**Background**

A rental firm hires out delivery robots to factories and warehouses. It needs a heavy-duty model: a driverless load carrier with a fixed deck and a mast with a touch screen. Hirers knock the units about, overload their edges and leave them stranded, and the firm repairs them at its own depots.

**Goals**

- Carry 300 kg, with the load's centre up to 150 mm ahead of or behind the deck's middle. A 600 × 400 mm box must stand flat on the deck.
- Drive at 1.2 m/s. Run 8 hours on a charge at 120 W average.
- Cross the foot and crest of short 1 in 12 ramps with drive maintained, and stand on them fully loaded with the power off.
- Turn on the spot within a 1,000 mm circle.
- One person can free and push a robot that has no power.
- Drives, battery and outer skin can be changed with hand tools.

**Constraints**

- 500 a year.
- At most 850 mm long, 550 mm wide and 1,500 mm high, with the deck no higher than 350 mm. Own mass at most 105 kg.
- Indoors, on dry, smooth, dusty floors.
- Safety to ISO 3691-4, with an emergency stop in reach of a standing person.
- The firm's 48 V docks have two contacts, one 35 mm above the other, centred 124 mm above the floor.
- The firm's shelves fix to the mast by M5 screws, four on 15 × 20 mm, in two columns 118 mm apart, at 527, 627, 727 and 927 mm above the floor. Each of four shelves carries 10 kg, centred 200 mm behind the mast's middle. With these loaded, a 150 N push at the top must leave no lasting bend.
- Works cost at most €9,000, and €60,000 for all tooling.
- The maker welds, machines and assembles. Its suppliers cast, forge, mould, extrude, form, print, coat and build circuit boards.

## Design

**What the route demands**

I estimate 99 kg for the robot, so 399 kg or 3,914 N laden. Rolling drag at 2% is 78 N. A 1 in 12 ramp pulls with 3,914 × 0.083 = 325 N. The ramp's foot is a hollow: a wheel midway between end wheels about 550 mm apart must drop 11.5 mm to stay on the floor.

**Where the wheels go, and what keeps them down**

| Question | Chosen | Alternative | Why it loses |
|---|---|---|---|
| Place of the drive wheels | mid-length, casters at the corners | at the tail, 277 mm back | the front corner of the head sweeps a circle of about 1,340 mm; the limit is 1,000 |
| Floor contact | rockers | rigid axles | the drive wheels hang 11.5 mm above the ramp's foot |
| | | springs | matching the rockers' 920 N of laden grip load would leave the empty robot, which weighs 971 N, only about 50 N on its casters |
| Drive | hub motors | inline gearmotors | two of about 150 mm fill the 322 mm between the wheels, where the battery belongs |
| Base frame | laser-cut steel, welded | cast aluminium | the 105 kg limit allows steel, and a casting adds patterns and machining to the tooling |
| Base skin | vacuum-formed ABS | injection moulding | a 720 × 472 mm mould would take too much of the €60,000 |

**Rockers that share the load**

Each side has one steel rocker, with the drive wheel 180 mm ahead of its pivot and the rear caster's swivel 97 mm behind. Grip therefore grows with the payload.

The casters' 25 mm trail shifts the shares. Driving forward, the drive wheels carry 252/432 × 122/302 = 24% of a centred load, or 920 N. Backing, they carry 302/482 × 72/252 = 18%, or 700 N. At a friction of 0.6 that gives 550 and 420 N. With the payload 150 mm forward, the same sums give only about 305 and 265 N. So the casters must move out by 50 mm at each end, under a longer shell, which gives about 450 and 425 N. How dock contacts, camera, low scanner and leads follow that shell has yet to be worked out. The load's height and dust on the floor have yet to be worked in.

Rubber buffers end the travel at 5.2° up and 3.4° down. The drive wheel can then fall 13 to 14 mm below the line of the casters, against the 11.5 needed. With the casters moved out, the same angle gives at least 14.5 mm against 13.6.

The frame stands on the front casters and the two pivots at x = 180. A load centred 150 mm back is still ahead of the pivots. With the load 150 mm forward, each front caster bears about 1,330 N of its 1,470 N rating.

The pivot pin is 16 mm C45, held at both ends, 72.5 mm apart. At 1,680 N a side it sees at most 1,680 × 72.5/4 ÷ 402 mm³ = 76 MPa.

**Torque at the wheel**

The wheel is 170 mm across, so 1.2 m/s is 135 rpm. Each motor gives 9 N m rated and 27 N m peak.

| Laden case | Torque per wheel |
|---|---|
| Cruise | 78 N × 0.085/2 = 3.3 N m |
| Speeding up at 0.3 m/s² | 8.4 N m |
| Climbing 1 in 12 | 17.1 N m, short runs only |
| Standing on 1 in 12 | 13.8 N m, brake gives 30 |

At 1.4 N m/A, peak torque takes 19.3 A of the driver's 20.

The spring-applied brake is screwed to the rocker and its disc rides on a hexagon of the hub cover, so brake torque stays out of the axle. It closes whenever power drops. A red latching lever ahead of each wheel opens it by hand.

The axle stands still and is bored 14 mm for the motor's leads. A cap with two M8 screws clamps its flat into the rocker.

**A deck over a scanner slot**

Four posts hold the deck with its top at 310 mm, which leaves a 35.5 mm slot above the base. One scanner's head stands in this slot and watches flanks and rear. A second hangs through the front plate and watches the way ahead, low over the floor.

The deck is a 5 mm plate over four interlocking ribs and a rim, all 35 mm deep. The plate takes countersunk screws flush, so boxes slide.

**A mast for somebody else's shelves**

The push and the loaded shelves give 150 N × 1.0 m + 4 × 98 N × 0.2 m = 228 N m at the deck. Two steel tongues welded into the deck carry it up into the mast. Across their screw holes they see 228,000 ÷ 1,707 mm³ = 134 MPa.

The mast is one extrusion, so its section can include channels for tapped steel strips behind the shelf holes, a cable way, and grooves for lights. The shelf screws then bite in steel, not in a 3 mm aluminium wall.

**Pieces, materials and processes at 500 a year**

| Pieces | Material | Process and what it asks |
|---|---|---|
| Chassis plates, walls, tray, guards, lugs | S235 | laser, some bent; welded; pivot holes reamed in line afterwards |
| Rocker; boss; caster pad | S355 | plasma and milled; turned; laser; welded |
| Pivot pin, posts | C45 | turned |
| Axle | 42CrMo4 | turned, then milled from one side |
| Hub shell, hub cover, stator hub | 6061-T6 | turned; bearing and rotor seats in one chucking |
| Tread | TPU | moulded into the rim's grooves and knurl |
| Deck plate, ribs; rim | S235 | laser; rolled bar; welded |
| Mast tongues | S355 | sawn flat bar |
| Ballast plate, ballast bar | S235 | sawn flat bar, drilled |
| Mast; diffusers | 6063-T6; PC | extruded, one section throughout |
| Base shell | ABS | vacuum formed, 3° draft, trimmed |
| Head shell, bezel | ABS | injection moulded; small tools, many bosses |
| Top cover, nut strips, head plate | S235 | laser |
| Electronics tray, sensor bracket | 5052-H32 | laser, bracket bent |
| Contact bars; insulator | brass; acetal | milled; laser |

**Bought parts and wiring**

I buy the motor sets, brakes, casters, bearings, seals, 48 V 30 Ah battery, driver, contactors, safety relay, scanners, camera, computer and screen. The electronics have no fans to draw in dust.

The battery has lithium-ion NMC cells. LiFePO4 cells in the same case hold 960 Wh, which 8 hours at 120 W use up even when new, and a pack of them with 25 Ah would need a tray 70 mm longer. Thirteen NMC cells in series fill at 54.6 V, close to the 54.75 V of fifteen LiFePO4 cells.

The stop button opens both contactors and closes the brakes, while the computer stays on. A resistor under the rear plate takes braking energy that the battery refuses.

Each drive's leads pass a gate in the side wall, open downward, and hang in a slack loop beside the battery. Mast and head leads join the base at one plug. The shell's leads end in another.

**Building it, and getting back in**

1. Weld, ream and coat the chassis and rockers; bolt on the posts.
2. Build each motor, clamp it into its rocker, lift the unit in from below with its leads on, and pin it.
3. Fit casters, ballast, electrics and battery.
4. Lower the shell and plug it in, connect the battery, and screw down the top cover, which clamps the shell.
5. Fit deck, mast and head.

For repair, deck and mast lift off together after four M8 screws and one plug. Eight M6 screws, the snap-in harness socket and the shell's plug free the cover and shell. With its three leads unplugged and unclipped, a drive then hangs on one pin held by one bolt.

**Check against the brief**

| Target | Verdict |
|---|---|
| 300 kg, 150 mm off centre | met by calculation for casters and tipping on a level floor at steady speed; the deck's bending, and caster load and tipping on a ramp with the load's height, have yet to be worked out; hard braking to be tested |
| 600 × 400 box | met: 623 mm free behind the mast's screw heads, 452 wide; two box corners overhang the rounded deck corners by about 4 mm |
| 1.2 m/s | met: 135 rpm at 3.3 N m |
| 8 hours at 120 W | met by calculation: 960 Wh needed; the pack starts with 46.8 V × 30 Ah = 1,404 Wh and still holds 1,123 Wh when worn to 80% |
| Ramp foot and crest | floor contact met: 11.5 mm needed, at least 13 available; grip for the climb missed with the load 150 mm forward |
| Standing on 1 in 12 | brake torque met; tread grip missed with the load 150 mm forward (about 265 N against 325), to be tested with it centred |
| Turning circle | met: under 820 mm, or about 880 with the longer shell and 940 with a 29 mm contact edge round it; turning at full load to be tested |
| Freed by one person | met on level floor: two levers, about 78 N laden once rolling; starting with the casters turned across is to be tested |
| Hand-tool repair | met: skin and drives come off as above, the battery after four M6 strap screws and two plugs |
| 742 × 472 × 1,310 mm, deck at 310 | met, against 850 × 550 × 1,500 and 350; about 820 long with the longer shell, and a 29 mm contact edge takes that to the full 850 and the width to 530 |
| 105 kg | 99 kg estimated as drawn, with the ballast, which leaves 6 for the longer shell and contact edge; to be weighed |
| Dock and shelf interfaces | met as drawn: contacts 35 mm apart, centred at 124; M5 holes in columns 118 mm apart at 527, 627, 727 and 927; whether the firm's docks leave room for the contact edge, and charge to no more than the pack's 54.6 V, is to be checked |
| Push on the mast | met for the steel foot: 134 MPa in the S355 tongues, 155 MPa in the S235 ribs; mast wall and plastic head to be tested |
| ISO 3691-4 | missed behind the robot until the contact edge is in; the rest to be tested, with stopping distance; stop button within standing reach, about 1,300 mm up |
| 500 a year | not shown: the chosen processes suit it, but the maker's hours for welding, machining and assembly must be added up |
| Cost | not costed; served by the laser-cut weldments and the formed shell; parts, labour and tools must be priced against €9,000 and €60,000 before release |

The trade-offs, and what they leave open:

- Nothing watches the floor behind, so backing and turning on the spot are held to 0.3 m/s. The posts also cast shadows in the upper scanner's view. A contact edge along the rear and side skirts, clear of the dock, must stop the robot at a touch. The longer shell leaves it 29 mm of the 850, and 399 kg take 36 mm to stop from 0.3 m/s on 425 N of grip and 78 N of drag, before the brakes' closing time is counted, so these moves must also be slower, at a speed set by test.
- Loaded ramps are climbed mast first and, until the casters move out, with the load centred or further back. Backing up leaves 420 N of grip against 403 N needed, before the load shifts downhill. With the casters moved out and the load 150 mm forward it leaves 425 N, so mast first stays the rule. Whether the firm can hold its hirers to that must be asked; until it agrees, this stays open.
- The full load centred beyond about x = 240, or a push of more than about 150 N at the top edge of the empty robot's screen, rocks it back onto its tail buffers. Both are estimates, to be tested. Pivots further back would cost grip. Instead, 6.7 kg of ballast hangs under the front plate. Without it the empty frame holds about 155 N m about the pivots, enough for only about 140 N at the screen's middle. With it the frame holds about 180 N m, and a 150 N push takes 168 at the middle and 179 at the top edge. A switch must also bar driving when the front casters lift. How it tells this from a ramp's foot, where the rockers droop nearly as far, has yet to be worked out.
- The 75 mm casters climb only sills of a few millimetres from rest.
- NMC cells wear sooner than LiFePO4 and burn more fiercely when crushed. The pack lies in a steel tray between steel walls.

The model below still lacks the moved casters with their longer shell, the contact edge and the lift switch. It can't be released until they are in.

design.py (build123d, millimetres) builds the pieces and their assembly, and ends with product, the parts list, where each made piece names the folder of its shop programs. Its other words: bodies: what moves as one, the first standing still; joins: how the copies of a body hold; joints: a tree, each at 0 in the pose drawn; holds_by: the pair that keeps a setting, or hand, or load; flexible: thin and springy; stops: copies that meet at the end of a range; rolls: how it runs on the floor; cables: drawn only; order: each copy with the way it comes from, and how far; show: about six seconds of the product at work; along: threaded on before the wire is fixed; carries: the load of its use; yearly: how many are made in a year; spec: the ratings, loads, sizes and flows of such a product; drives: what moves each axis; tools: tool points with their payload. Part 1 of 3:

FILE: design.py
"""Delivery robot for 300 kg: two braked hub motors on rockers, four casters, a fixed deck and a mast with a screen."""
import functools
import math

from build123d import *

# The mast end (-x) is the front. The origin lies on the floor, under the middle of the drive axle.

UP = (Align.CENTER, Align.CENTER, Align.MIN)
DOWN = (Align.CENTER, Align.CENTER, Align.MAX)
SIDES = (-1, 1)  # left, right; or front, rear
PITCH = {3: 0.5, 4: 0.7, 5: 0.8, 6: 1, 8: 1.25, 10: 1.5}
CLEAR = {3: 3.4, 4: 4.5, 5: 5.5, 6: 6.6, 8: 9, 10: 11}
LEAD_IN = 0.5
SINK = 2.24  # countersink across, in screw diameters, ISO 10642

# Shell and top cover
SHELL_PLAN = (720, 472, 68, 16, 12, 48)  # length, width, corner radius, bow of the sides, bow of the ends, half the flat in each end
SHELL_BOTTOM, SHELL_WALL, SHELL_DRAFT = 80, 3, 3
SHELL_UNDER = 230  # underside of its top flange
SHELL_SHOULDER = 192.5
SHELL_STEP = [(14.5, 195.5), (32, SHELL_UNDER)]  # inside of the ledge and of the slope: inset from the plan, height
SHELL_BEND = 3  # the formed sheet rounds the ledge's creases
SHELL_OPENING = (560, 344, 25)
COVER_T, COVER_INSET = 1.5, 38
COVER_Z = SHELL_UNDER + SHELL_WALL
PILLARS, PILLAR_HOLE = [(i * x, j * y) for i in SIDES for j in SIDES for x, y in ((223, 183), (295, 95))], 7
DOCK_Z, BAR_GAP, BAR_L, BAR_W, BAR_T = 124, 35, 74, 10, 3
BAR_PINS, BAR_PIN_D, BAR_TAP, BAR_PROUD = 50, 8, 8, 1.9  # the spigots stand proud inside by a wave washer, so that the screws clamp metal only
INSULATOR = (96, 56, 6)
BUTTON_RISE, BUTTON_GAP, PANEL_HOLE = 54, 28, 16.5
DOCK_SENSOR_HOLE = 12.2  # in the insulator
CAMERA_Z, LENS_PITCH, LENS_HOLE = 160, 28, 18
SCANNER_X, SCANNER_Z, SCANNER_HOLE, SCANNER_NOTCH = -275, 186, 62, 76
LOW_SCANNER_X, LOW_SCANNER_BAY = -316, 66  # the second scanner hangs through the front plate and looks ahead under the skirt, 70 above the floor
SCANNER_COLLAR = (53, 76, 3)  # shuts the gap round the scanner
HARNESS = (-247, 135)  # it crosses the slot beside the right front post
HARNESS_HOLE, HARNESS_PLUG, HARNESS_SLOT, HARNESS_DOWN, HARNESS_UP = 20, 28, (11.6, 33.6), 9, 9

# Chassis
PLATE_Z, PLATE_T, PLATE_IN, PLATE_INSET = 102, 8, 150, 8  # the plates follow the shell and back its skirt
REAR_Z, WING_X, WING_GAP = 132, 95, 0.3  # the rear plate lies over the rockers' pivots and casters, and its wings reach forward beside the walls
DOCK_BAY, DOCK_STEP = (310, 76), (347.3, 100)  # room for the contacts, and the step that backs their insulator against the dock
FLOOR, REAR_FLOOR = PLATE_Z + PLATE_T, REAR_Z + PLATE_T
WALL_IN, WALL_T, WALL_LOW, WALL_TOP, WALL_END, WALL_TOE = 104, 4, 44, 200, 280, 22
WALL_OUT, WALL_EAR = WALL_IN + WALL_T, 16  # an ear under the rear plate takes the pivot pin
GATE_W, GATE_TOP, TRAY_NOTCH = 80, 155, (60, 22)  # open downward, so that a drive goes in with its leads on; its top clears the brake's lead with the buffer squeezed
TRAY_Z, TRAY_T, GUIDE = 50, 3, (180, 20)
BALLAST_PLATE, BALLAST_BAR, BALLAST_SINK = (120, 200, 20), (80, 156, 30), (15, 12.5)  # under the front plate, between the casters; the bar keeps to the low scanner's blind quarter
BALLAST_X, BALLAST_SCREWS = (-217, -197), [(-197, j * 50) for j in SIDES]
GUARD_X, GUARD_Z, GUARD_T, GUARD_W = (-156, 106), 192, 4, 107
LUG_T, LUG_R, LUG_HEEL = 8, 20, 40
P_CLIP_X, P_CLIP_Z, P_CLIP_BORE, P_CLIP_T, P_CLIP_SCREW = 95, 152, 12, 1.2, 14  # holds each drive's three leads
SERVICE_Y, SERVICE_Z, SERVICE_SIZE = WALL_OUT + GUARD_W, 164, (90, 48, 3)  # main breaker and charging socket, behind two holes in the shell's right side
BREAKER_X, BREAKER_NECK, BREAKER_SCREWS, BREAKER_THROW, BREAKER_HOLE = 138, (15, 24), 34, 16, 32
CHARGER_X, CHARGER_NECK, CHARGER_SCREWS, CHARGER_HOLE = 182, (11, 18), 26, 25

# Rockers: each carries a drive wheel and a rear caster, so that a quarter of the laden robot stands on the drive wheels.
# The pivots lie beside the rear posts: the frame stays down under 300 kg centred up to x = 240, 150 kg at x = 300, and 120 kg on the deck's very edge.
PIVOT_X, PIN_D, PLAY, BUSH_OD, BUSH_L, BUSH_FLANGE = 180, 16, 0.25, 18, 17, 1  # a gauge block sets the lug for welding
PIN_PILOT, PIN_TAP = 12, 17
PIVOT_OD, PIVOT_L, PIVOT_SEAT = 30, 70, 30.2
PIVOT_Y = WALL_OUT + PLAY + BUSH_FLANGE + PIVOT_L / 2
LUG_Y = 2 * PIVOT_Y - WALL_OUT
ROCKER_Y, ROCKER_T, ROCKER_R = 125, 20, 8
ROCKER_TOP, ROCKER_BELLY, ROCKER_TAIL, TAIL_TOP, TAIL_LOW = 24, -27, 220, 34, 0  # heights from the axle; the third is how far the tail reaches behind it
LEG_IN, LEG_OUT, LEG_LOW, HORN_W, HORN_TOP = 42, 61, -39, 28, 78  # two legs and a horn take the brake's screws
TOOLING_HOLE = (140, 2)
CASTER_PAD_T, PAD_FORK, PAD_PRONGS, FORK_PLAY = 10, 20, (10, 30), 0.3  # the pad's fork takes the rocker's tail; inner and outer prong
CAP_L, CAP_W, CAP_T, CAP_SCREWS, CAP_GAP, CAP_TAP = 62, 20, 12, 42, 0.5, 17
BUFFER_D, BUFFER_H, BUFFER_STUD, HORN_TAP, TAIL_BUFFER_X = 25, 12, 8, 9, 304

# Hub motor: z runs outward from the middle of the wheel, x points down
WHEEL_R, WHEEL_Y = 85, 182
HUB_R, HUB_IN, HUB_LIP, HUB_LIP_R, HUB_FACE = 78, -21, 19, 82, 22
BOSS_R, BOSS_FACE, NOSE_R, NOSE_FACE = 52.5, 37, 22, 40
RIM_GROOVES, RIM_GROOVE_W, RIM_GROOVE_DEEP = (9, -3), 4, 1.5  # they key the tread to the knurled rim
ROTOR_R, ROTOR_FLOOR, RING_R, RELIEF_R, RELIEF_FLOOR = 69, 17, 42, 18, 35
BEARING_R, LID_BEARING_R, BEARING_W, BEARING_IN, BEARING_OUT = 20.99, 23.49, 12, -31, 21  # seats 42 and 47 N7 for 6004 and 6005-2RS C3, whose outer rings turn
JOURNAL_R, LID_JOURNAL_R, END_FLOAT = 9.995, 12.495, 0.2  # 20 and 25 g6: the standing inner rings slide on
SEAL_R, SEAL_Z, LID_FACE, LID_BOSS_R, LID_SCREW_R = 20, -39, -24, 30, 73.5  # seat for a 25 x 40 x 7 seal
LID_HEX, LID_HEX_END = 54, -25  # the hexagon that drives the brake's disc
BRAKE_R, BRAKE_BORE_R, BRAKE_L, BRAKE_SCREW_R, BRAKE_TAP, BRAKE_OUTLET = 70, 31.5, 21, 59, 12, (-34, 28)
BRAKE_FLANGE, DISC_R, DISC_Z, DISC_T = (67, 3), 58, -32, 4  # the flange is stepped back from the hub's screws
LEVER_RING_R, LEVER_SEAT, LEVER_T, LEVER_W, LEVER_L, LEVER_GRIP, LEVER_THROW = 64, 3, 3, 12, 112, (10, 62), 20  # hand release, behind the skirt ahead of the wheel
AXLE_R, AXLE_END, AXLE_STEP, AXLE_FLAT, COLLAR_R, SEAT_R, AXLE_BORE = 12.5, -70, -42, 10.5, 15.5, 12, 14
LEADS, POTTING = [(-2.2, 7), (4, 4.6)], 15  # phase and signal lead in the bore: place, diameter
FIT = 0.05  # off the shaft, where it slides in
OUTLET_Z, OUTLET_L, OUTLET_W, KEY_Z, KEY_L, KEY_W, KEY_DEEP = -9.5, 17, 14, 10, 14, 6, 3.5  # DIN 6885 key
STATOR_R, STATOR_BORE_R, STACK, SPIDER_T, SPIDER_NOSE = 62, 38, (-14, 12), 12, (18, 19)
READER_AT, READER_SCREWS = (32, 3), [(30, -11), (28, 16)]
CAP_FACE = CAP_GAP - AXLE_FLAT

# Casters
CASTER_X, CASTER_Y, CASTER_R, TRAIL = 277, 150, 37.5, 25
CASTER_PLATE, CASTER_HOLES = (100, 85, 4), (80, 60)
CASTERS = [(i * CASTER_X, j * CASTER_Y) for i in SIDES for j in SIDES]

# Posts and deck
POST_X, POST_Y, POST_D = 200, 150, 35
POSTS = [(i * POST_X, j * POST_Y) for i in SIDES for j in SIDES]
SPIGOT_D, SPIGOT_H, SPIGOT_HOLE, POST_TAP = 13.5, 4, 14, 23
POST_THREADS = (10, 8)  # below, above; the upper screws pass the deck's holes, so that deck and mast come off with four screws
POST_HEAD, HEAD_RECESS, HEAD_BORE = (56, 46, 20), 4.5, (15, 11)
DECK_PLAN = (658, 452, 66, 14, 12, 0)
DECK_TOP, DECK_T, DECK_EDGE, RIM_H, RIM_T = 310, 5, 3, 35, 3
DECK_UNDER = DECK_TOP - DECK_T
POST_TOP = DECK_UNDER - POST_HEAD[2]
DECK_SCREWS = (36, 27)
DECK_HOLES = [(-POST_X, 0, 12), (71, -187, 18), (71, 187, 18)] + [(x, y, 14) for x, y in POSTS]
DECK_NOTCH = (8, 3)  # where the ends run into the corners
RIB_T, CROSS_RIB_X, SLOT_PLAY, RIM_GAP = 3, 165, 0.3, 0.6

# Mast
MAST_X, MAST_W, MAST_T, MAST_R, MAST_TOP = -311, 212, 28, 5, 1101
MAST_L = MAST_TOP - DECK_TOP
SHELF_Y, SHELF_GROUP, SHELF_ROWS, FOOT_ROW = 59, (15, 20), (217, 317, 417, 617), 17  # M5, rows above the deck
LIGHT_W = 13
MAST_WALL, GROOVE_W, GROOVE_DEEP, GROOVE_LIP, PORTS, PORT_TAP = 3, 18, 10, 2, (37, 89.5), 14
STRIP_W, STRIP_T, STRIP_L, TONGUE, TONGUE_UP, TONGUE_LEAD = 40, 5, 640, (16, 30), 90, 1
STRIP_PLAY, TONGUE_PLAY, FOOT_HOLE = 0.6, 0.4, 6.5
TONGUE_X = MAST_X + MAST_T / 2 - MAST_WALL - STRIP_T - TONGUE[0] / 2
LIGHT_LEAD_Y, LIGHT_LEAD_HOLE, MAST_LEAD_HOLE = 100, 6, 20  # the screen's plug passes the mast's bushings

# Head: x across, y up the screen, z back from the screen's face
TILT, HEEL_X, HEAD_HALF, HEAD_HIGH, HEAD_R, HEAD_DEEP, HEAD_WALL, SEAM = 24, -343, 144, 98, 14, 42, 3, 8
# Sections of the neck: how far behind the heel each stands on the mast, half its width there; y, z and half width of its top edge; corner radius
NECK = [(0, 144, 98, 33, 144, 14), (13, 125, 97, 36.5, 142, 12), (29, 112, 94, 39.3, 139, 9), (46, 106, 90, 41, 135, 6)]
HEAD_SCREWS = [(-131, 85), (0, 86), (131, 85), (-131, -85), (131, -85)]
HEAD_BOSS_Z, HEAD_RIB_X, HEAD_RIB_Z, HEAD_RIB_T = 12, 99.5, 32, 1.6
SPEAKER_X, GRILLE, GRILLE_HOLE = 50, [(0, 1), (11, 8), (21, 14), (31, 20)], 3  # rings: radius, holes
SPEAKER_Z, SPEAKER_HOLES = 46, 53
GLASS, PANEL = (250, 158, 1.2), (232, 146, 5.5)  # 10.1 inch screen
ESTOP_X, ESTOP_Z, ESTOP_TRAVEL = -88, 21, 3
HEAD_PLATE, HEAD_LEAD_X = (24, 194, 3), -2
BACK = Vector(math.cos(math.radians(TILT)), 0, -math.sin(math.radians(TILT)))
ALONG = Vector(-BACK.Z, 0, BACK.X)
HEAD = Plane(origin=Vector(HEEL_X, 0, MAST_TOP) + ALONG * HEAD_HIGH - BACK * HEAD_DEEP, x_dir=(0, 1, 0), z_dir=BACK)

# Electrics
BATTERY, PAD_T, STRAP_T, STRAP_W, STRAP_END, STRAP_SCREW = (280, 150, 140), 3.5, 3, 50, 180, (168, 14)
BATTERY_Z, BATTERY_PLAY = TRAY_Z + TRAY_T, 1.5
GUIDE_Y = BATTERY[1] / 2 + BATTERY_PLAY + TRAY_T / 2
BATTERY_TOP = BATTERY_Z + BATTERY[2]
PLUG_AT, HANDLE = (98, 52, BATTERY_TOP), (92, 12, 28)
STRAP_SCREWS = [(i * STRAP_SCREW[0], j * STRAP_SCREW[1]) for i in SIDES for j in SIDES]
DRIVER_X, DRIVER_FEET, DRIVER_FACE, DRIVER_PORT_Z, PHASE_Y, ENCODER_Y, TORQUE_OFF_Y, CHOPPER_Y = 253, (56, 152), 54, 12, 58, 39, -20, -22
COMPUTER_X, COMPUTER_FEET, COMPUTER_FACE, COMPUTER_PORT_Z, DATA_Y = -235, (70, 164), 54, 26, (-64, -48, -32, 48, 64, 32)
PHASE_PLUG, SIGNAL_PLUG, BRAKE_PLUG, SHELL_PLUG, PLUG_H, PLUG_OUT, PLUG_IN, SOCKET_L = 17, 12, 9, 28, 10, 8, 5, 6
BAY_X, BAY_FEET, LONG_FEET = (250, 302), 40, 90  # contactors on the left, the shell's socket and the diodes on the right
SAFETY_AT, ROUTER_AT, PRECHARGE_AT = (146, -162), (-CASTER_X, -CASTER_Y), (262, -200)
DUMP, DUMP_FEET = (60, 135, 30), 152  # the braking resistor, under the rear plate, which takes its heat
SHELF_X, SHELF_Z, SHELF_SIZE, SHELF_LEGS = 240, 180, (96, 198, 2), (76, 182)
FUSE_Y, FUSE_FEET = -66, 64
BOARD_Y, BOARD, BOARD_HOLES, BOARD_Z = 17, (92, 130, 1.6), (82, 120), SHELF_Z + 8
SOCKETS = {"J1": (-24, -58), "J2": (-39, -22), "J3": (39, 18), "J4": (-39, 18), "J5": (-39, 42), "J6": (39, -6), "J7": (-39, 0)}
SENSOR_X, SENSOR_T, SENSOR_W, SENSOR_TOE, SENSOR_TIP, SENSOR_SCREW, SENSOR_PILLAR = -325, 3, 110, -292, -240, (-303, 46), 25
SENSOR_Z = FLOOR + SENSOR_PILLAR
SCANNER_SCREWS, SCANNER_PLUG, CAMERA_SCREWS = [(10, -20), (10, 20)], (39, 16), 45


def grid(x, y, dx, dy):
    """The four corners of a dx by dy pattern about x, y."""
    return [(x + i * dx / 2, y + j * dy / 2) for i in SIDES for j in SIDES]


def floor_at(x):
    """The top of the front or the rear plate."""
    return REAR_FLOOR if x > 0 else FLOOR


def swing(reach, high, ceiling):
    """The angle by which a rocker turns until its point, reach beside and high above the pivot, meets a ceiling."""
    return round(math.degrees(math.asin((ceiling - WHEEL_R) / math.hypot(reach, high)) - math.atan2(high, reach)), 1)


PAD_TOP = PLATE_Z + CASTER_PAD_T
RISE = swing(PIVOT_X + BUFFER_D / 2 - 1, HORN_TOP + BUFFER_H, GUARD_Z)  # the drive wheel rises 21 above the line of the casters
DROOP = swing(TAIL_BUFFER_X + BUFFER_D / 2 - 1 - PIVOT_X, PAD_TOP + BUFFER_H - WHEEL_R, REAR_Z)  # and falls 14 below it; the foot of a 5 degree ramp takes 12
CASTER_SCREWS = [p for x, y in CASTERS for p in grid(x, y, *CASTER_HOLES)]
DECK_SCREW_PLACES = [p for x, y in POSTS for p in grid(x, y, *DECK_SCREWS)]
SHELF_POSTS = grid(SHELF_X, 0, *SHELF_LEGS)
BAYS = [(x, j * CASTER_Y) for j in SIDES for x in BAY_X]
REAR_FEET = grid(DRIVER_X, 0, *DRIVER_FEET) + [(x + i * BAY_FEET / 2, y) for x, y in BAYS + [PRECHARGE_AT] for i in SIDES] + [(SAFETY_AT[0], SAFETY_AT[1] + j * LONG_FEET / 2) for j in SIDES]
DUMP_SCREWS = [(DRIVER_X, j * DUMP_FEET / 2) for j in SIDES]
FRONT_FEET = grid(COMPUTER_X, 0, *COMPUTER_FEET) + [(ROUTER_AT[0] + i * LONG_FEET / 2, ROUTER_AT[1]) for i in SIDES]
SENSOR_FEET = [(SENSOR_SCREW[0], j * SENSOR_SCREW[1]) for j in SIDES]
FOOT_SCREWS = [p for j in SIDES for p in grid(j * SHELF_Y, FOOT_ROW, *SHELF_GROUP)]
PORT_PLACES = [j * y for j in SIDES for y in PORTS]
SPEAKER_SCREWS = [p for i in SIDES for p in grid(i * SPEAKER_X, 0, SPEAKER_HOLES, SPEAKER_HOLES)]


# ---- Shared outlines and features


def plan_arcs(length, width, corner, side_bow, end_bow, flat):
    """Centres and radii of a bowed plan's quarter: end, corner and side, each tangent to the next."""
    side_r, end_r = (length / 2 - end_bow) ** 2 / (2 * side_bow), (width / 2 - side_bow - flat) ** 2 / (2 * end_bow)
    side, end = Vector(0, width / 2 - side_r), Vector(length / 2 - end_r, flat)
    apart, way = (end - side).length, (end - side).normalized()
    along = ((side_r - corner) ** 2 - (end_r - corner) ** 2 + apart**2) / (2 * apart)
    across = math.sqrt((side_r - corner) ** 2 - along**2)
    return (end, end_r), (side + way * along - Vector(-way.Y, way.X) * across, corner), (side, side_r)


def plan(sizes, inset=0):
    """The outline of shell or deck seen from above, drawn in by inset."""
    (end, end_r), (middle, corner), (side, side_r) = plan_arcs(*sizes)
    a = end + Vector(end_r - inset, 0)
    b = end + (middle - end).normalized() * (end_r - inset)
    c = side + (middle - side).normalized() * (side_r - inset)
    with BuildSketch(mode=Mode.PRIVATE) as outline:
        with BuildLine():
            for i in SIDES:
                if a.Y:
                    RadiusArc((i * b.X, -i * b.Y), (i * a.X, -i * a.Y), inset - end_r)
                    Line((i * a.X, -i * a.Y), i * a)
                    RadiusArc(i * a, i * b, inset - end_r)
                else:
                    RadiusArc((i * b.X, -i * b.Y), i * b, inset - end_r)
                RadiusArc(i * b, i * c, inset - corner)
                RadiusArc(i * c, (-i * c.X, i * c.Y), inset - side_r)
                RadiusArc((-i * c.X, i * c.Y), (-i * b.X, i * b.Y), inset - corner)
        make_face()
    return outline.sketch.face()


def bent_strip(middle, thickness, width):
    """Sheet bent along a line of (x, z) corners through the middle of its thickness; the inside radius is one thickness."""
    with BuildPart(mode=Mode.PRIVATE) as strip:
        with BuildSketch(Plane.XZ):
            with BuildLine():
                FilletPolyline(*middle, radius=1.5 * thickness)
            trace(line_width=thickness)
        extrude(amount=width / 2, both=True)
    return strip.part


def turned(*points):
    """A solid of revolution about z, from (radius, z) corners."""
    with BuildPart(mode=Mode.PRIVATE) as body:
        with BuildSketch(Plane.XZ):
            with BuildLine():
                Polyline(*points, close=True)
            make_face()
        revolve(axis=Axis.Z)
    return body.part


def tap_hole(d, depth):
    """A blind tapped hole down from z = 0: the thread, three pitches of core hole and the drill's point."""
    core, floor = (d - PITCH[d]) / 2, -depth - 3 * PITCH[d]
    return turned((0, 0), (d / 2, 0), (d / 2, -depth), (core, -depth), (core, floor), (0, floor - 0.6 * core))


def wall_plane(end, z):
    """The outside of the shell's flat in the front (-1) or rear (1) wall at height z; its x runs across, its z outward."""
    lean = math.radians(SHELL_DRAFT)
    x = SHELL_PLAN[0] / 2 - (z - SHELL_BOTTOM) * math.tan(lean)
    return Plane(origin=(end * x, 0, z), x_dir=(0, end, 0), z_dir=(end * math.cos(lean), 0, math.sin(lean)))


DOCK, WINDOW = wall_plane(1, DOCK_Z), wall_plane(-1, CAMERA_Z)
BAR_HOLES = grid(0, 0, BAR_PINS, BAR_GAP)
DOCK_HOLES = [(x, y, BAR_PIN_D + 0.5) for x, y in BAR_HOLES] + [(0, 0, DOCK_SENSOR_HOLE)]
BUTTON_HOLES = [(i * BUTTON_GAP / 2, BUTTON_RISE, PANEL_HOLE) for i in SIDES]
REAR_HOLES = DOCK_HOLES[:-1] + [(0, 0, PANEL_HOLE)] + BUTTON_HOLES  # the dock sensor lies sunk in its hole
SERVICE = Plane(origin=(0, SERVICE_Y, SERVICE_Z), x_dir=(-1, 0, 0), z_dir=(0, 1, 0))  # the panel's outer face
BREAKER, CHARGER = SERVICE.location * Pos(-BREAKER_X, 0), SERVICE.location * Pos(-CHARGER_X, 0)
SERVICE_HOLES = [(BREAKER_X, BREAKER_HOLE), (CHARGER_X, CHARGER_HOLE)]
LENS_HOLES = [(i * LENS_PITCH, 0, LENS_HOLE) for i in (-1, 0, 1)]


# ---- Chassis: one weldment


def plate_taps(end):
    """Tapped holes of the front (-1) or rear (1) plate: x, y, thread."""
    rear = (SHELF_POSTS, 5), (REAR_FEET + DUMP_SCREWS, 4)
    front = (SENSOR_FEET, 5), (FRONT_FEET, 4), (CASTER_SCREWS, 8), (BALLAST_SCREWS, 8)
    return [(x, y, d) for places, d in (*(rear if end > 0 else front), (PILLARS, 6), (STRAP_SCREWS, 6)) for x, y in places if x * end > 0]


def end_plate(end):
    with BuildPart() as plate:
        with BuildSketch() as outline:
            add(plan(SHELL_PLAN, PLATE_INSET))
            with Locations((SHELL_PLAN[0] / 2 + WING_X if end > 0 else -SHELL_PLAN[0] / 2 - PLATE_IN, 0)):
                Rectangle(*SHELL_PLAN[:2], mode=Mode.INTERSECT)
            fillet(outline.vertices().group_by(Axis.X)[-(end < 0)], 5)
            if end > 0:
                Rectangle(2 * PLATE_IN, 2 * (WALL_OUT + WING_GAP), mode=Mode.SUBTRACT)
                for x, width in (DOCK_BAY, DOCK_STEP):
                    with Locations((x, 0)):
                        Rectangle(SHELL_PLAN[0], width, align=(Align.MIN, Align.CENTER), mode=Mode.SUBTRACT)
                fillet(outline.vertices().filter_by(lambda v: abs(abs(v.Y) - DOCK_BAY[1] / 2) < 0.01), 3)
            else:
                with Locations((LOW_SCANNER_X - LOW_SCANNER_BAY / 2, 0)):
                    SlotCenterToCenter(LOW_SCANNER_BAY, LOW_SCANNER_BAY, mode=Mode.SUBTRACT)
                fillet(outline.vertices().group_by(Axis.X)[0].filter_by(lambda v: abs(v.Y) < LOW_SCANNER_BAY / 2 + 1), 3)
            with Locations(*[p for p in POSTS if p[0] * end > 0]):
                Circle(SPIGOT_HOLE / 2, mode=Mode.SUBTRACT)
            for x, y, d in plate_taps(end):
                with Locations((x, y)):
                    Circle(d / 2, mode=Mode.SUBTRACT)
        extrude(amount=PLATE_T)
    return plate.part


def make_front_plate():
    return end_plate(-1)


def make_rear_plate():
    return end_plate(1)


def make_side_wall():
    under = REAR_Z - WING_GAP
    ear = [(PIVOT_X + WALL_EAR, WHEEL_R - WALL_EAR), (PIVOT_X + WALL_EAR, under), (PLATE_IN, under)]
    rear, front = ([(i * GATE_W / 2, GATE_TOP), (i * GATE_W / 2, WALL_LOW), (i * PLATE_IN, WALL_LOW), *(ear if i > 0 else []), (i * PLATE_IN, floor_at(i)), (i * WALL_END, floor_at(i)),
                    (i * WALL_END, floor_at(i) + WALL_TOE), (x + 10 * i, WALL_TOP)] for i, x in zip(SIDES[::-1], GUARD_X[::-1]))
    with BuildPart() as wall:
        with BuildSketch() as outline:
            Polygon(*rear, *front[::-1], align=None)
            fillet([v for v in outline.vertices() if min(abs(v.Y - z) for z in (floor_at(v.X), under)) > 1], 8)
            with Locations((PIVOT_X, WHEEL_R)):
                Circle(PIN_PILOT / 2, mode=Mode.SUBTRACT)
            with Locations((P_CLIP_X, P_CLIP_Z + P_CLIP_SCREW)):
                Circle(2, mode=Mode.SUBTRACT)
        extrude(amount=WALL_T)
    return wall.part


TRAY_LINE = [(x * (PLATE_IN - TRAY_T / 2), z) for x, z in ((-1, FLOOR - 4 - TRAY_Z), (-1, TRAY_T / 2), (1, TRAY_T / 2), (1, REAR_FLOOR - 4 - TRAY_Z))]


def tray_notches():
    with BuildSketch(mode=Mode.PRIVATE) as notches:
        with GridLocations(0, 2 * WALL_IN, 1, 2):
            RectangleRounded(TRAY_NOTCH[0], 2 * TRAY_NOTCH[1], 8)
    return notches.sketch


def make_battery_tray():
    with BuildPart() as tray:
        add(bent_strip(TRAY_LINE, TRAY_T, 2 * WALL_IN))
        extrude(tray_notches(), amount=TRAY_T, mode=Mode.SUBTRACT)
        with GridLocations(200, 180, 2, 2):
            Hole(4)  # drains
    return tray.part


def make_battery_guide():
    with BuildPart() as guide:
        with BuildSketch() as outline:
            Rectangle(*GUIDE, align=(Align.CENTER, Align.MIN))
            fillet(outline.vertices().group_by(Axis.Y)[-1], 10)
        extrude(amount=TRAY_T)
    return guide.part


GUARD_LINE = [(GUARD_X[0], FLOOR - GUARD_Z), (GUARD_X[0], GUARD_T / 2), (GUARD_X[1], GUARD_T / 2), (GUARD_X[1], REAR_FLOOR - GUARD_Z)]


def make_wheel_guard():
    """Shuts the wheel off from the electrics, ties the front plate to the rear plate's wing, and stops the rocker."""
    with BuildPart() as guard:
        add(bent_strip(GUARD_LINE, GUARD_T, GUARD_W))
    return guard.part


def make_pivot_lug():
    top = REAR_Z - WHEEL_R
    with BuildPart() as lug:
        with BuildSketch() as outline:
            Polygon((-LUG_HEEL, top), (-LUG_R, -LUG_R), (LUG_R, -LUG_R), (LUG_R, top), align=None)
            fillet(outline.vertices().group_by(Axis.Y)[0], LUG_R - 4)
            Circle(PIN_D / 2, mode=Mode.SUBTRACT)
        extrude(amount=LUG_T)
    return lug.part


PANEL_X = GUARD_X[1] + GUARD_T / 2 + SERVICE_SIZE[0] / 2
PANEL_TAPS = [(PANEL_X - CHARGER_X, j * CHARGER_SCREWS / 2) for j in SIDES]


def make_service_panel():
    with BuildPart() as panel:
        with BuildSketch() as outline:
            Rectangle(*SERVICE_SIZE[:2])
            fillet(outline.vertices().group_by(Axis.Y)[-1], 5)
            for x, neck in ((BREAKER_X, BREAKER_NECK), (CHARGER_X, CHARGER_NECK)):
                with Locations((PANEL_X - x, 0)):
                    Rectangle(neck[0] + 0.6, neck[1] + 0.6, mode=Mode.SUBTRACT)
            with Locations(*[(PANEL_X - BREAKER_X, j * BREAKER_SCREWS / 2) for j in SIDES]):
                Circle(CLEAR[3] / 2, mode=Mode.SUBTRACT)
            with Locations(*PANEL_TAPS):
                Circle(1.5, mode=Mode.SUBTRACT)
        extrude(amount=SERVICE_SIZE[2])
    return panel.part


def make_ballast_plate():
    with BuildPart() as plate:
        Box(*BALLAST_PLATE, align=DOWN)
        with Locations(*[(x - BALLAST_X[0], y) for x, y in BALLAST_SCREWS]):
            Hole(CLEAR[8] / 2)
    return plate.part


def make_ballast_bar():
    """Hangs under the ballast plate; its screws pass both."""
    with BuildPart() as bar:
        Box(*BALLAST_BAR, align=DOWN)
        with Locations(*[(x - BALLAST_X[1], y, -BALLAST_BAR[2]) for x, y in BALLAST_SCREWS]):
            Hole(CLEAR[8] / 2)
            Cylinder(BALLAST_SINK[0] / 2, BALLAST_SINK[1], align=UP, mode=Mode.SUBTRACT)
    return bar.part


# ---- Rockers: x as in the robot, y up from the axle

BRAKE_SCREWS = [(BRAKE_SCREW_R * math.cos(math.radians(a)), BRAKE_SCREW_R * math.sin(math.radians(a))) for a in (90, 210, 330)]


def rocker_outline():
    horn, tail = HORN_W / 2, (ROCKER_TAIL, TAIL_TOP)
    with BuildSketch(mode=Mode.PRIVATE) as outline:
        with BuildLine():
            Line((-AXLE_R, CAP_FACE), (-AXLE_R, 0))
            ThreePointArc((-AXLE_R, 0), (0, AXLE_R), (AXLE_R, 0))
            Line((AXLE_R, 0), (AXLE_R, CAP_FACE))
            FilletPolyline((AXLE_R, CAP_FACE), (LEG_IN, CAP_FACE), (LEG_IN, LEG_LOW), (LEG_OUT, LEG_LOW), (LEG_OUT + 20, ROCKER_BELLY), (PIVOT_X + 14, ROCKER_BELLY), (ROCKER_TAIL, TAIL_LOW), tail, radius=ROCKER_R)
            FilletPolyline(tail, (PIVOT_X - 20, TAIL_TOP), (PIVOT_X - 60, ROCKER_TOP), (horn, ROCKER_TOP), (horn, HORN_TOP), radius=ROCKER_R)
            Line((horn, HORN_TOP), (-horn, HORN_TOP))
            FilletPolyline((-horn, HORN_TOP), (-horn, CAP_FACE + LEG_OUT - horn), (-LEG_OUT, CAP_FACE), (-LEG_OUT, LEG_LOW), (-LEG_IN, LEG_LOW), (-LEG_IN, CAP_FACE), (-AXLE_R, CAP_FACE), radius=ROCKER_R)
        make_face()
    return outline.sketch.face()


def make_rocker():
    with BuildPart() as rocker:
        extrude(rocker_outline(), amount=ROCKER_T, dir=(0, 0, 1))
        with Locations((PIVOT_X, 0)):
            Hole(PIVOT_SEAT / 2)
        with Locations(*BRAKE_SCREWS, TOOLING_HOLE):
            Hole(CLEAR[5] / 2)
        with Locations(*[Location((i * CAP_SCREWS / 2, CAP_FACE, ROCKER_T / 2), (90, 0, 0)) for i in SIDES]):
            add(tap_hole(8, CAP_TAP), mode=Mode.SUBTRACT)
        with Locations(Location((0, HORN_TOP, ROCKER_T / 2), (-90, 0, 0))):
            add(tap_hole(6, HORN_TAP), mode=Mode.SUBTRACT)
    return rocker.part


def make_pivot_boss():
    with BuildPart() as boss:
        Cylinder(PIVOT_OD / 2, PIVOT_L)
        Hole(BUSH_OD / 2)  # H7, for two flanged bushes
        chamfer(boss.edges().filter_by(GeomType.CIRCLE).sort_by(SortBy.RADIUS)[:2], LEAD_IN)
    return boss.part


PAD_TAPS = [(*p, 8) for p in grid(0, 0, *CASTER_HOLES)] + [(TAIL_BUFFER_X - CASTER_X, 0, 6)]


def make_caster_pad():
    """About the swivel's axis; its fork is welded to the rocker's tail from above and below."""
    x, y, slot = CASTER_PLATE[0] / 2, CASTER_PLATE[1] / 2, ROCKER_T + FORK_PLAY
    root, middle = ROCKER_TAIL - CASTER_X, ROCKER_Y - CASTER_Y
    inner, outer = (middle + j * (slot / 2 + prong) for j, prong in zip(SIDES, PAD_PRONGS))
    with BuildPart() as pad:
        with BuildSketch() as outline:
            Polygon((x, inner), (x, y), (-x, y), (root - PAD_FORK, outer), (root - PAD_FORK, inner), align=None)
            fillet(outline.vertices(), 5)
            with Locations((root, middle)):
                Rectangle(PAD_FORK, slot, align=(Align.MAX, Align.CENTER), mode=Mode.SUBTRACT)
            for u, v, d in PAD_TAPS:
                with Locations((u, v)):
                    Circle(d / 2, mode=Mode.SUBTRACT)
        extrude(amount=CASTER_PAD_T)
    return pad.part


def make_axle_cap():
    with BuildPart() as cap:
        with BuildSketch():
            RectangleRounded(CAP_L, CAP_W, 4)
            with GridLocations(CAP_SCREWS, 0, 2, 1):
                Circle(CLEAR[8] / 2, mode=Mode.SUBTRACT)
        extrude(amount=CAP_T)
    return cap.part


PIN_R, PILOT_R, PILOT_H, PIN_L = (PIN_D - FIT) / 2, (PIN_PILOT - FIT) / 2, WALL_T - 0.6, LUG_Y + LUG_T - WALL_OUT + 5
PIN_LINE = [(PILOT_R - 0.5, PILOT_H), (PILOT_R, PILOT_H - 0.5), (PILOT_R, 0), (PIN_R - 0.3, 0), (PIN_R, -0.3), (PIN_R, -PIN_L)]


def make_pivot_pin():
    """A bolt draws its shoulder against the side wall; its outer end slides in the lug."""
    with BuildPart() as pin:
        add(turned((0, PILOT_H), *PIN_LINE, (0, -PIN_L)))
        with Locations((0, 0, PILOT_H)):
            add(tap_hole(8, PIN_TAP), mode=Mode.SUBTRACT)
    return pin.part


# ---- Hub motor

LID_IN = BEARING_IN + BEARING_W
AXLE_TIP = BEARING_OUT + BEARING_W
CAP_Z = ROCKER_Y - WHEEL_Y
BRAKE_Z = CAP_Z + ROCKER_T / 2
SHOULDER_IN, SHOULDER_OUT = LID_IN + END_FLOAT / 2, BEARING_OUT - END_FLOAT / 2
AXLE_LINE = [(AXLE_R - 1, AXLE_END), (AXLE_R - FIT / 2, AXLE_END + 1), (AXLE_R - FIT / 2, AXLE_STEP), (LID_JOURNAL_R, AXLE_STEP + 0.5), (LID_JOURNAL_R, SHOULDER_IN), (COLLAR_R - 1, SHOULDER_IN),
             (COLLAR_R, SHOULDER_IN + 1), (COLLAR_R, 0), (SEAT_R, 0), (SEAT_R, SHOULDER_OUT - 0.5), (SEAT_R - 0.5, SHOULDER_OUT), (JOURNAL_R, SHOULDER_OUT), (JOURNAL_R, AXLE_TIP - 1),
             (JOURNAL_R - 1, AXLE_TIP)]
BORE_END = -6


def make_axle():
    with BuildPart() as axle:
        add(turned((AXLE_BORE / 2, AXLE_END), *AXLE_LINE, (0, AXLE_TIP), (0, BORE_END + 0.3 * AXLE_BORE), (AXLE_BORE / 2, BORE_END)))
        with Locations((AXLE_FLAT + 5, 0, CAP_Z)):
            Box(10, 2 * AXLE_R, CAP_W + 0.4, mode=Mode.SUBTRACT)  # the cap lies in this flat and takes the motor's torque
        for floor, z, length, width in ((0, OUTLET_Z, OUTLET_L, OUTLET_W), (SEAT_R - KEY_DEEP, KEY_Z, KEY_L, KEY_W)):
            with BuildSketch(Plane.YZ.offset(floor)):  # outlet for the leads, key seat
                with Locations((0, z)):
                    SlotOverall(length, width, rotation=90)
            extrude(amount=COLLAR_R, mode=Mode.SUBTRACT)
    return axle.part


def make_lead_seal():
    with BuildPart() as seal:
        with BuildSketch(Plane.XY.offset(AXLE_END)):
            Circle((AXLE_BORE - FIT) / 2)
            for y, d in LEADS:
                with Locations((0, y)):
                    Circle(d / 2, mode=Mode.SUBTRACT)
        extrude(amount=POTTING)
    return seal.part


HUB_OUTSIDE = [(NOSE_R - 1, NOSE_FACE), (NOSE_R, NOSE_FACE - 1), (NOSE_R, BOSS_FACE), (BOSS_R - 2, BOSS_FACE), (BOSS_R, BOSS_FACE - 2), (BOSS_R, HUB_FACE), (HUB_LIP_R - 1, HUB_FACE), (HUB_LIP_R, HUB_FACE - 1)]
HUB_INSIDE = [(ROTOR_R + 0.5, HUB_IN), (ROTOR_R, HUB_IN + 0.5), (ROTOR_R, ROTOR_FLOOR), (RING_R, ROTOR_FLOOR), (RING_R, BEARING_OUT), (BEARING_R + 0.5, BEARING_OUT), (BEARING_R, BEARING_OUT + 0.5),
              (BEARING_R, AXLE_TIP), (RELIEF_R, AXLE_TIP), (RELIEF_R, RELIEF_FLOOR)]
LID_SCREWS = [(LID_SCREW_R * math.cos(math.radians(a)), LID_SCREW_R * math.sin(math.radians(a))) for a in range(30, 360, 60)]
LID_TAP = 10.5
RIM_LINE = [(HUB_R - RIM_GROOVE_DEEP * deep, z + RIM_GROOVE_W * up) for z in RIM_GROOVES for deep, up in ((0, 1), (1, 1), (1, 0), (0, 0))]
HUB_SECTION = [(0, NOSE_FACE), *HUB_OUTSIDE, (HUB_LIP_R, HUB_LIP), (HUB_R, HUB_LIP), *RIM_LINE, (HUB_R, HUB_IN), *HUB_INSIDE, (0, RELIEF_FLOOR)]


def make_hub_shell():
    with BuildPart() as shell:
        add(turned(*HUB_SECTION))
        with Locations(*[Location((x, y, HUB_IN), (180, 0, 0)) for x, y in LID_SCREWS]):
            add(tap_hole(4, LID_TAP), mode=Mode.SUBTRACT)
    return shell.part


def make_tread():
    middle = (HUB_IN + HUB_LIP) / 2
    with BuildPart() as tread:
        with BuildSketch(Plane.XZ) as section:
            Polygon((HUB_R, HUB_IN), (WHEEL_R - 0.4, HUB_IN), (WHEEL_R, middle), (WHEEL_R - 0.4, HUB_LIP), (HUB_R, HUB_LIP), *RIM_LINE, align=None)
            fillet(section.vertices().group_by(Axis.X)[-2], 2.5)
        revolve(axis=Axis.Z)
    return tread.part


LID_OUTSIDE = [(LID_BOSS_R - 1, SEAL_Z), (LID_BOSS_R, SEAL_Z + 1), (LID_BOSS_R, LID_FACE), (HUB_R - 0.5, LID_FACE), (HUB_R, LID_FACE + 0.5)]
LID_SPIGOT = [(ROTOR_R - FIT / 2 - 0.5, LID_IN), (ROTOR_R - FIT / 2, LID_IN - 0.5), (ROTOR_R - FIT / 2, HUB_IN), (HUB_R, HUB_IN)]
LID_INSIDE = [(LID_BEARING_R + 0.5, LID_IN), (LID_BEARING_R, LID_IN - 0.5), (LID_BEARING_R, BEARING_IN), (SEAL_R, BEARING_IN), (SEAL_R, SEAL_Z + 0.5), (SEAL_R + 0.5, SEAL_Z)]


def make_hub_cover():
    with BuildPart() as lid:
        add(turned(*LID_OUTSIDE, *reversed(LID_SPIGOT), *LID_INSIDE))
        with BuildSketch(Plane.XY.offset(SEAL_Z)):
            Circle(LID_BOSS_R + 5)
            RegularPolygon(LID_HEX / 2, 6, major_radius=False, mode=Mode.SUBTRACT)
        extrude(amount=LID_HEX_END - SEAL_Z, mode=Mode.SUBTRACT)
        with Locations(*LID_SCREWS):
            Hole(CLEAR[4] / 2)
    return lid.part


BRAKE_TAPS = [(-y, x) for x, y in BRAKE_SCREWS]
LEVER_Z = BRAKE_Z + LEVER_SEAT


def make_brake_body():
    """Coil, springs, armature and flange; they stand on the rocker."""
    with BuildPart() as body:
        with Locations((0, 0, BRAKE_Z)):
            Cylinder(BRAKE_R, BRAKE_L - BRAKE_FLANGE[1], align=UP)
            Cylinder(BRAKE_FLANGE[0], BRAKE_L, align=UP)
        Hole(BRAKE_BORE_R)
        with Locations((0, 0, LEVER_Z - 0.1)):
            add(ring(2 * LEVER_RING_R - 0.2, 2 * BRAKE_R + 2, LEVER_T + 0.2), mode=Mode.SUBTRACT)  # groove for the release ring
        with Locations((0, 0, DISC_Z + DISC_T / 2)):
            Cylinder(DISC_R + 1, DISC_T + 0.2, mode=Mode.SUBTRACT)
        with Locations(*[(x, y, BRAKE_Z) for x, y in BRAKE_TAPS]):
            Hole(2.5, BRAKE_TAP)
    return body.part


def make_brake_lever():
    """Turns a ring whose ball ramps lift the armature; it rests in a detent at each end, and a switch in the brake reports it."""
    with BuildPart() as lever:
        with BuildSketch(Plane.XY.offset(LEVER_Z)):
            Circle(BRAKE_R)
            with Locations((0, LEVER_L / 2)):
                SlotCenterToCenter(LEVER_L, LEVER_W, rotation=90)
            Circle(LEVER_RING_R, mode=Mode.SUBTRACT)
        extrude(amount=LEVER_T)
        with Locations((0, LEVER_L, LEVER_Z)):
            Cylinder(LEVER_GRIP[0] / 2, LEVER_GRIP[1], align=UP)
        fillet(lever.edges().group_by(Axis.Z)[-1], 3)
    return lever.part


def make_brake_disc():
    with BuildPart() as disc:
        with BuildSketch(Plane.XY.offset(DISC_Z)):
            Circle(DISC_R)
            RegularPolygon(LID_HEX / 2 + FIT, 6, major_radius=False, mode=Mode.SUBTRACT)
        extrude(amount=DISC_T)
    return disc.part


SPIDER_LINE = [(SPIDER_NOSE[0] - 0.5, SPIDER_NOSE[1]), (SPIDER_NOSE[0], SPIDER_NOSE[1] - 0.5), (SPIDER_NOSE[0], SPIDER_T), (STATOR_BORE_R - FIT / 2 - 0.5, SPIDER_T), (STATOR_BORE_R - FIT / 2, SPIDER_T - 0.5), (STATOR_BORE_R - FIT / 2, 0)]
SPIDER_BORE, KEYWAY_TO, READER_HOLE = 2 * SEAT_R - 0.04, SEAT_R + 2.8, 7
SPIDER_MOUTH = [(SPIDER_BORE / 2 + LEAD_IN, 0), (SPIDER_BORE / 2, LEAD_IN)]


def make_stator_hub():
    with BuildPart() as hub:
        add(turned((SPIDER_BORE / 2, SPIDER_NOSE[1]), *SPIDER_LINE, *SPIDER_MOUTH))
        Box(KEYWAY_TO, KEY_W, SPIDER_NOSE[1], align=(Align.MIN, Align.CENTER, Align.MIN), mode=Mode.SUBTRACT)
        with Locations(READER_AT):
            Hole(READER_HOLE / 2)
        with Locations(*READER_SCREWS):
            Hole(1.5)
    return hub.part


def make_stator():
    with BuildPart() as stator:
        with BuildSketch(Plane.XY.offset(STACK[0])):
            Circle(STATOR_R)
            with PolarLocations(STATOR_R, 27):
                Rectangle(5, 2.5, mode=Mode.SUBTRACT)  # slot mouths
            Circle(STATOR_BORE_R - 2, mode=Mode.SUBTRACT)
        extrude(amount=STACK[1] - STACK[0])
        Cylinder(STATOR_BORE_R, STACK[1], align=UP, mode=Mode.SUBTRACT)
        with Locations((STATOR_BORE_R - 6, -6, -6.5)):
            Box(9, 12, 11)  # block for the phase and Hall leads
    return stator.part


def make_winding():
    with BuildPart() as heads:
        with BuildSketch(Plane.XY.offset(STACK[1])):
            with PolarLocations(51, 27, start_angle=180 / 27):
                RectangleRounded(15, 8.5, 3)
            Circle(45)
            Circle(43, mode=Mode.SUBTRACT)
        extrude(amount=4)
    return heads.part


def make_magnet_ring():
    with BuildPart() as ring:
        with BuildSketch(Plane.XY.offset(STACK[0] - 1)):
            Circle(ROTOR_R - FIT / 2)
            Circle(STATOR_R + 0.6, mode=Mode.SUBTRACT)
            with PolarLocations(STATOR_R + 1, 30):
                Rectangle(5, 1.5, mode=Mode.SUBTRACT)  # gaps between the 30 magnets
        extrude(amount=ROTOR_FLOOR - STACK[0] + 1)
    return ring.part


def make_encoder_ring():
    with BuildPart() as ring:
        with Locations((0, 0, BEARING_OUT)):
            Cylinder(RING_R - FIT / 2, 2, align=DOWN)
        Hole(29)
    return ring.part


def make_encoder_reader():
    with BuildPart() as reader:
        with BuildSketch(Plane.XY.offset(SPIDER_T)):
            with Locations((30, 2.5)):
                RectangleRounded(13, 36, 3)
            with Locations(*READER_SCREWS):
                Circle(CLEAR[3] / 2, mode=Mode.SUBTRACT)
        extrude(amount=1.6)
        with Locations((*READER_AT, SPIDER_T)):
            Box(9, 14, 6.5, align=UP)
    return reader.part


# ---- Casters: bought, drawn about the swivel's axis with the wheels at +x

CASTER_UNDER, CROWN_Z, CROWN_T, CHEEK_Y = PLATE_Z - CASTER_PLATE[2], 78, 8.5, 27


def make_caster_plate():
    with BuildPart() as plate:
        with BuildSketch(Plane.XY.offset(CASTER_UNDER)):
            RectangleRounded(*CASTER_PLATE[:2], 8)
            with GridLocations(*CASTER_HOLES, 2, 2):
                Circle(CLEAR[8] / 2, mode=Mode.SUBTRACT)
        extrude(amount=CASTER_PLATE[2])
        with Locations((0, 0, CROWN_Z + CROWN_T)):
            Cylinder(29, CASTER_UNDER - CROWN_Z - CROWN_T, align=UP)  # double ball race
        with Locations((0, 0, CROWN_Z + 3)):
            Cylinder(9.95, CROWN_T, align=UP)  # kingpin
        with Locations((0, 0, CROWN_Z)):
            Cylinder(14, 2.9, align=UP)
        with Locations((0, 0, CROWN_Z + 2)):
            Cylinder(9.95, 2, align=UP)
    return plate.part


def make_caster_fork():
    with BuildPart() as fork:
        with BuildSketch(Plane.XY.offset(CROWN_Z)):
            RectangleRounded(58, 2 * CHEEK_Y + 8, 8)
            Circle(10, mode=Mode.SUBTRACT)
        extrude(amount=CROWN_T)
        with Locations((0, 0, CROWN_Z)):
            Cylinder(14.5, 3, align=UP, mode=Mode.SUBTRACT)
        with BuildSketch(Plane.XZ.offset(CHEEK_Y)):
            Polygon((-21, CROWN_Z + 2), (-14, CASTER_R + 22), (TRAIL - 20, CASTER_R), (TRAIL + 10, CASTER_R), (21, CROWN_Z + 2), align=None)
        cheek = extrude(amount=4)
        with BuildSketch(Plane.XY.offset(CASTER_R)):  # domed cap over the wheel's bearing
            with BuildLine():
                Polyline((TRAIL, -CHEEK_Y - 12), (TRAIL, -CHEEK_Y), (TRAIL + 30, -CHEEK_Y), (TRAIL + 30, -CHEEK_Y - 2))
                TangentArc((TRAIL, -CHEEK_Y - 12), (TRAIL + 30, -CHEEK_Y - 2), tangent=(1, 0))
            make_face()
        cap = revolve(axis=Axis((TRAIL, 0, CASTER_R), (0, 1, 0)))
        mirror([cheek, cap], about=Plane.XZ)
        with Locations((TRAIL, 0, CASTER_R)):
            Cylinder(5.97, 2 * CHEEK_Y, rotation=(90, 0, 0))
    return fork.part


def make_caster_wheels():
    with BuildPart() as wheels:
        with BuildSketch(Plane.XZ) as section:
            with GridLocations(0, CHEEK_Y, 1, 2):
                with Locations((6, 0)):
                    Rectangle(CASTER_R - 6, CHEEK_Y - 1, align=(Align.MIN, Align.CENTER))
            fillet(section.vertices().group_by(Axis.X)[-1], 7)
            with Locations((6, 0)):
                Rectangle(4, 2 * CHEEK_Y - 0.2, align=(Align.MIN, Align.CENTER))  # bearing sleeve
        revolve(axis=Axis.Z)
    return wheels.part


# ---- Shell, cover and charging contacts


def shell_inside(bottom=SHELL_BOTTOM):
    """Corners of the shell's inner face: inset from the plan, height."""
    lean = math.radians(SHELL_DRAFT)
    skirt = [(SHELL_WALL / math.cos(lean) + (z - SHELL_BOTTOM) * math.tan(lean), z) for z in (bottom, SHELL_SHOULDER)]
    return [*skirt, *SHELL_STEP]

def shell_body(wall, bottom=SHELL_BOTTOM):
    """The solid that the shell's inner face encloses, grown by wall: a rounded section swept round the plan."""
    core, inside = 50, shell_inside(bottom - 5)
    with BuildPart(mode=Mode.PRIVATE) as body:
        with BuildSketch(Plane.XZ, mode=Mode.PRIVATE) as section:
            Polygon(*[(SHELL_PLAN[0] / 2 - x, z) for x, z in inside], (0, SHELL_UNDER), (0, bottom - 5), align=None)
            corners = section.vertices().filter_by(lambda v: v.X > 1 and v.Y > bottom).sort_by(Axis.Y)
            fillet(corners[1], SHELL_BEND + SHELL_WALL)
            fillet(section.vertices().filter_by(lambda v: any((v - c).center().length < 0.01 for c in (corners[0], corners[2]))), SHELL_BEND)
            if wall:
                offset(amount=wall)
            with Locations((SHELL_PLAN[0] / 2 - core, bottom)):
                Rectangle(2 * core, SHELL_UNDER, align=Align.MIN, mode=Mode.INTERSECT)
        for edge in plan(SHELL_PLAN).edges():
            start, way = edge @ 0, edge % 0
            out = Vector(way.Y, -way.X) * math.copysign(1, way.Y * start.X - way.X * start.Y)
            face = Plane(origin=start - out * (SHELL_PLAN[0] / 2), x_dir=out, z_dir=(out.Y, -out.X, 0)) * section.sketch_local.face()
            if edge.geom_type == GeomType.LINE:
                extrude(face, amount=edge.length, dir=way)
            else:
                revolve(face, axis=Axis(edge.arc_center, (start - edge.arc_center).cross(way)), revolution_arc=math.degrees(edge.length / edge.radius))
        extrude(Pos(0, 0, bottom) * plan(SHELL_PLAN, core - 2), amount=SHELL_UNDER + wall - bottom, dir=(0, 0, 1))
    return body.part


def shell_opening():
    with BuildSketch(mode=Mode.PRIVATE) as opening:
        RectangleRounded(*SHELL_OPENING)
        with Locations((SCANNER_X, 0)):
            Circle(SCANNER_NOTCH / 2)
        fillet(opening.vertices().filter_by(lambda v: abs(v.Y) < SCANNER_NOTCH), 8)
    return opening.sketch.face()


def make_shell():
    with BuildPart() as shell:
        add(shell_body(SHELL_WALL))
        add(shell_body(0, SHELL_BOTTOM - 5), mode=Mode.SUBTRACT)
        extrude(Pos(0, 0, SHELL_UNDER) * shell_opening(), amount=2 * SHELL_WALL, both=True, mode=Mode.SUBTRACT)
        with Locations(*[(x, y, SHELL_UNDER) for x, y in PILLARS]):
            Hole(PILLAR_HOLE / 2, 2 * SHELL_WALL)
        for wall, holes in ((DOCK, REAR_HOLES), (WINDOW, LENS_HOLES)):
            for x, y, d in holes:
                with Locations(wall.location * Pos(x, y)):
                    Hole(d / 2, 2 * SHELL_WALL)
        for x, d in SERVICE_HOLES:
            with Locations(SERVICE.location * Pos(-x, 0)):
                Hole(d / 2, SHELL_PLAN[1] / 2 - SERVICE_Y)
    return shell.part


def make_top_cover():
    with BuildPart() as cover:
        with BuildSketch():
            add(plan(SHELL_PLAN, COVER_INSET))
            for places, d in ((POSTS, POST_D + 2), (PILLARS, PILLAR_HOLE), ([(SCANNER_X, 0)], SCANNER_HOLE)):
                with Locations(*places):
                    Circle(d / 2, mode=Mode.SUBTRACT)
            with Locations(HARNESS):
                Rectangle(*HARNESS_SLOT, mode=Mode.SUBTRACT)
        extrude(amount=COVER_T)
    return cover.part


def make_scanner_collar():
    with BuildPart() as collar:
        Cylinder(SCANNER_COLLAR[1] / 2, SCANNER_COLLAR[2], align=UP)
        Hole(SCANNER_COLLAR[0] / 2)
    return collar.part


BAR_PIN_L = SHELL_WALL + INSULATOR[2] + BAR_PROUD


def make_contact_bar():
    with BuildPart() as bar:
        with BuildSketch():
            RectangleRounded(BAR_L, BAR_W, 4)
        extrude(amount=BAR_T)
        with GridLocations(BAR_PINS, 0, 2, 1):
            Cylinder(BAR_PIN_D / 2, BAR_PIN_L, align=DOWN)
            with Locations(Location((0, 0, -BAR_PIN_L), (180, 0, 0))):
                add(tap_hole(4, BAR_TAP), mode=Mode.SUBTRACT)
    return bar.part


def make_contact_insulator():
    with BuildPart() as insulator:
        with BuildSketch():
            RectangleRounded(*INSULATOR[:2], 6)
            for x, y, d in DOCK_HOLES:
                with Locations((x, y)):
                    Circle(d / 2, mode=Mode.SUBTRACT)
        extrude(amount=INSULATOR[2])
    return insulator.part


# ---- Posts and deck

POST_L, REAR_POST_L = POST_TOP - FLOOR, POST_TOP - REAR_FLOOR
POST_END = [(SPIGOT_D / 2 - 0.5, SPIGOT_H), (SPIGOT_D / 2, SPIGOT_H - 0.5), (SPIGOT_D / 2, 0), (POST_D / 2 - 0.5, 0), (POST_D / 2, -0.5)]


def deck_post(length):
    with BuildPart() as post:
        add(turned((0, length + SPIGOT_H), *[(r, length + z) for r, z in POST_END], *[(r, -z) for r, z in reversed(POST_END)], (0, -SPIGOT_H)))
        for place, d in zip((Location((0, 0, -SPIGOT_H), (180, 0, 0)), Location((0, 0, length + SPIGOT_H))), POST_THREADS):
            with Locations(place):
                add(tap_hole(d, POST_TAP), mode=Mode.SUBTRACT)
    return post.part


def make_post():
    return deck_post(POST_L)


def make_rear_post():
    return deck_post(REAR_POST_L)


def make_post_head():
    with BuildPart() as head:
        with BuildSketch():
            RectangleRounded(*POST_HEAD[:2], 5)
            with GridLocations(*DECK_SCREWS, 2, 2):
                Circle(2.5, mode=Mode.SUBTRACT)
        extrude(amount=POST_HEAD[2])
        Cylinder(SPIGOT_HOLE / 2, HEAD_RECESS, align=UP, mode=Mode.SUBTRACT)
        chamfer(head.edges().group_by(Axis.Z)[0].filter_by(GeomType.CIRCLE).sort_by(SortBy.RADIUS)[-1], LEAD_IN)
        with Locations((0, 0, POST_HEAD[2])):
            CounterBoreHole(CLEAR[POST_THREADS[1]] / 2, HEAD_BORE[0] / 2, HEAD_BORE[1])
    return head.part


def deck_notches():
    (end, end_r), (middle, _), _ = plan_arcs(*DECK_PLAN)
    out = (middle - end).normalized()
    place, angle = end + out * end_r, math.degrees(math.atan2(out.Y, out.X))
    with BuildSketch(mode=Mode.PRIVATE) as notches:
        with Locations(*[Location((i * place.X, j * place.Y), i * j * angle) for i in SIDES for j in SIDES]):
            Rectangle(2 * DECK_NOTCH[1], DECK_NOTCH[0])
    return notches.sketch


def deck_blank():
    """The deck plate with its holes."""
    with BuildSketch(mode=Mode.PRIVATE) as blank:
        add(plan(DECK_PLAN))
        for x, y, d in DECK_HOLES + [(MAST_X, 0, MAST_LEAD_HOLE)] + [(MAST_X, j * LIGHT_LEAD_Y, LIGHT_LEAD_HOLE) for j in SIDES] + [(*p, CLEAR[5]) for p in DECK_SCREW_PLACES]:
            with Locations((x, y)):
                Circle(d / 2, mode=Mode.SUBTRACT)
        with Locations(*[(TONGUE_X, j * SHELF_Y) for j in SIDES]):
            Rectangle(TONGUE[0] + SLOT_PLAY, TONGUE[1] + SLOT_PLAY, mode=Mode.SUBTRACT)
    return blank.sketch.face()


def make_deck_plate():
    with BuildPart() as plate:
        extrude(deck_blank(), amount=DECK_T, dir=(0, 0, 1))
        fillet(plate.faces().sort_by(Axis.Z)[-1].outer_wire().edges(), DECK_EDGE)
        extrude(deck_notches(), amount=DECK_T, mode=Mode.SUBTRACT)
        with Locations(*[(x, y, DECK_T) for x, y in DECK_SCREW_PLACES]):
            CounterSinkHole(CLEAR[5] / 2, SINK * 2.5, counter_sink_angle=90)
    return plate.part


def make_deck_rim():
    with BuildPart() as rim:
        with BuildSketch():
            add(plan(DECK_PLAN))
            add(plan(DECK_PLAN, RIM_T), mode=Mode.SUBTRACT)
            Rectangle(DECK_PLAN[0], RIM_GAP, align=(Align.MAX, Align.CENTER), mode=Mode.SUBTRACT)  # butt seam under the mast
        extrude(amount=RIM_H)
    return rim.part


(END_CENTRE, END_R), _, (SIDE_CENTRE, SIDE_R) = plan_arcs(*DECK_PLAN)
LONG_RIB_END = END_CENTRE.X + math.sqrt((END_R - RIM_T) ** 2 - (SHELF_Y + RIB_T) ** 2)
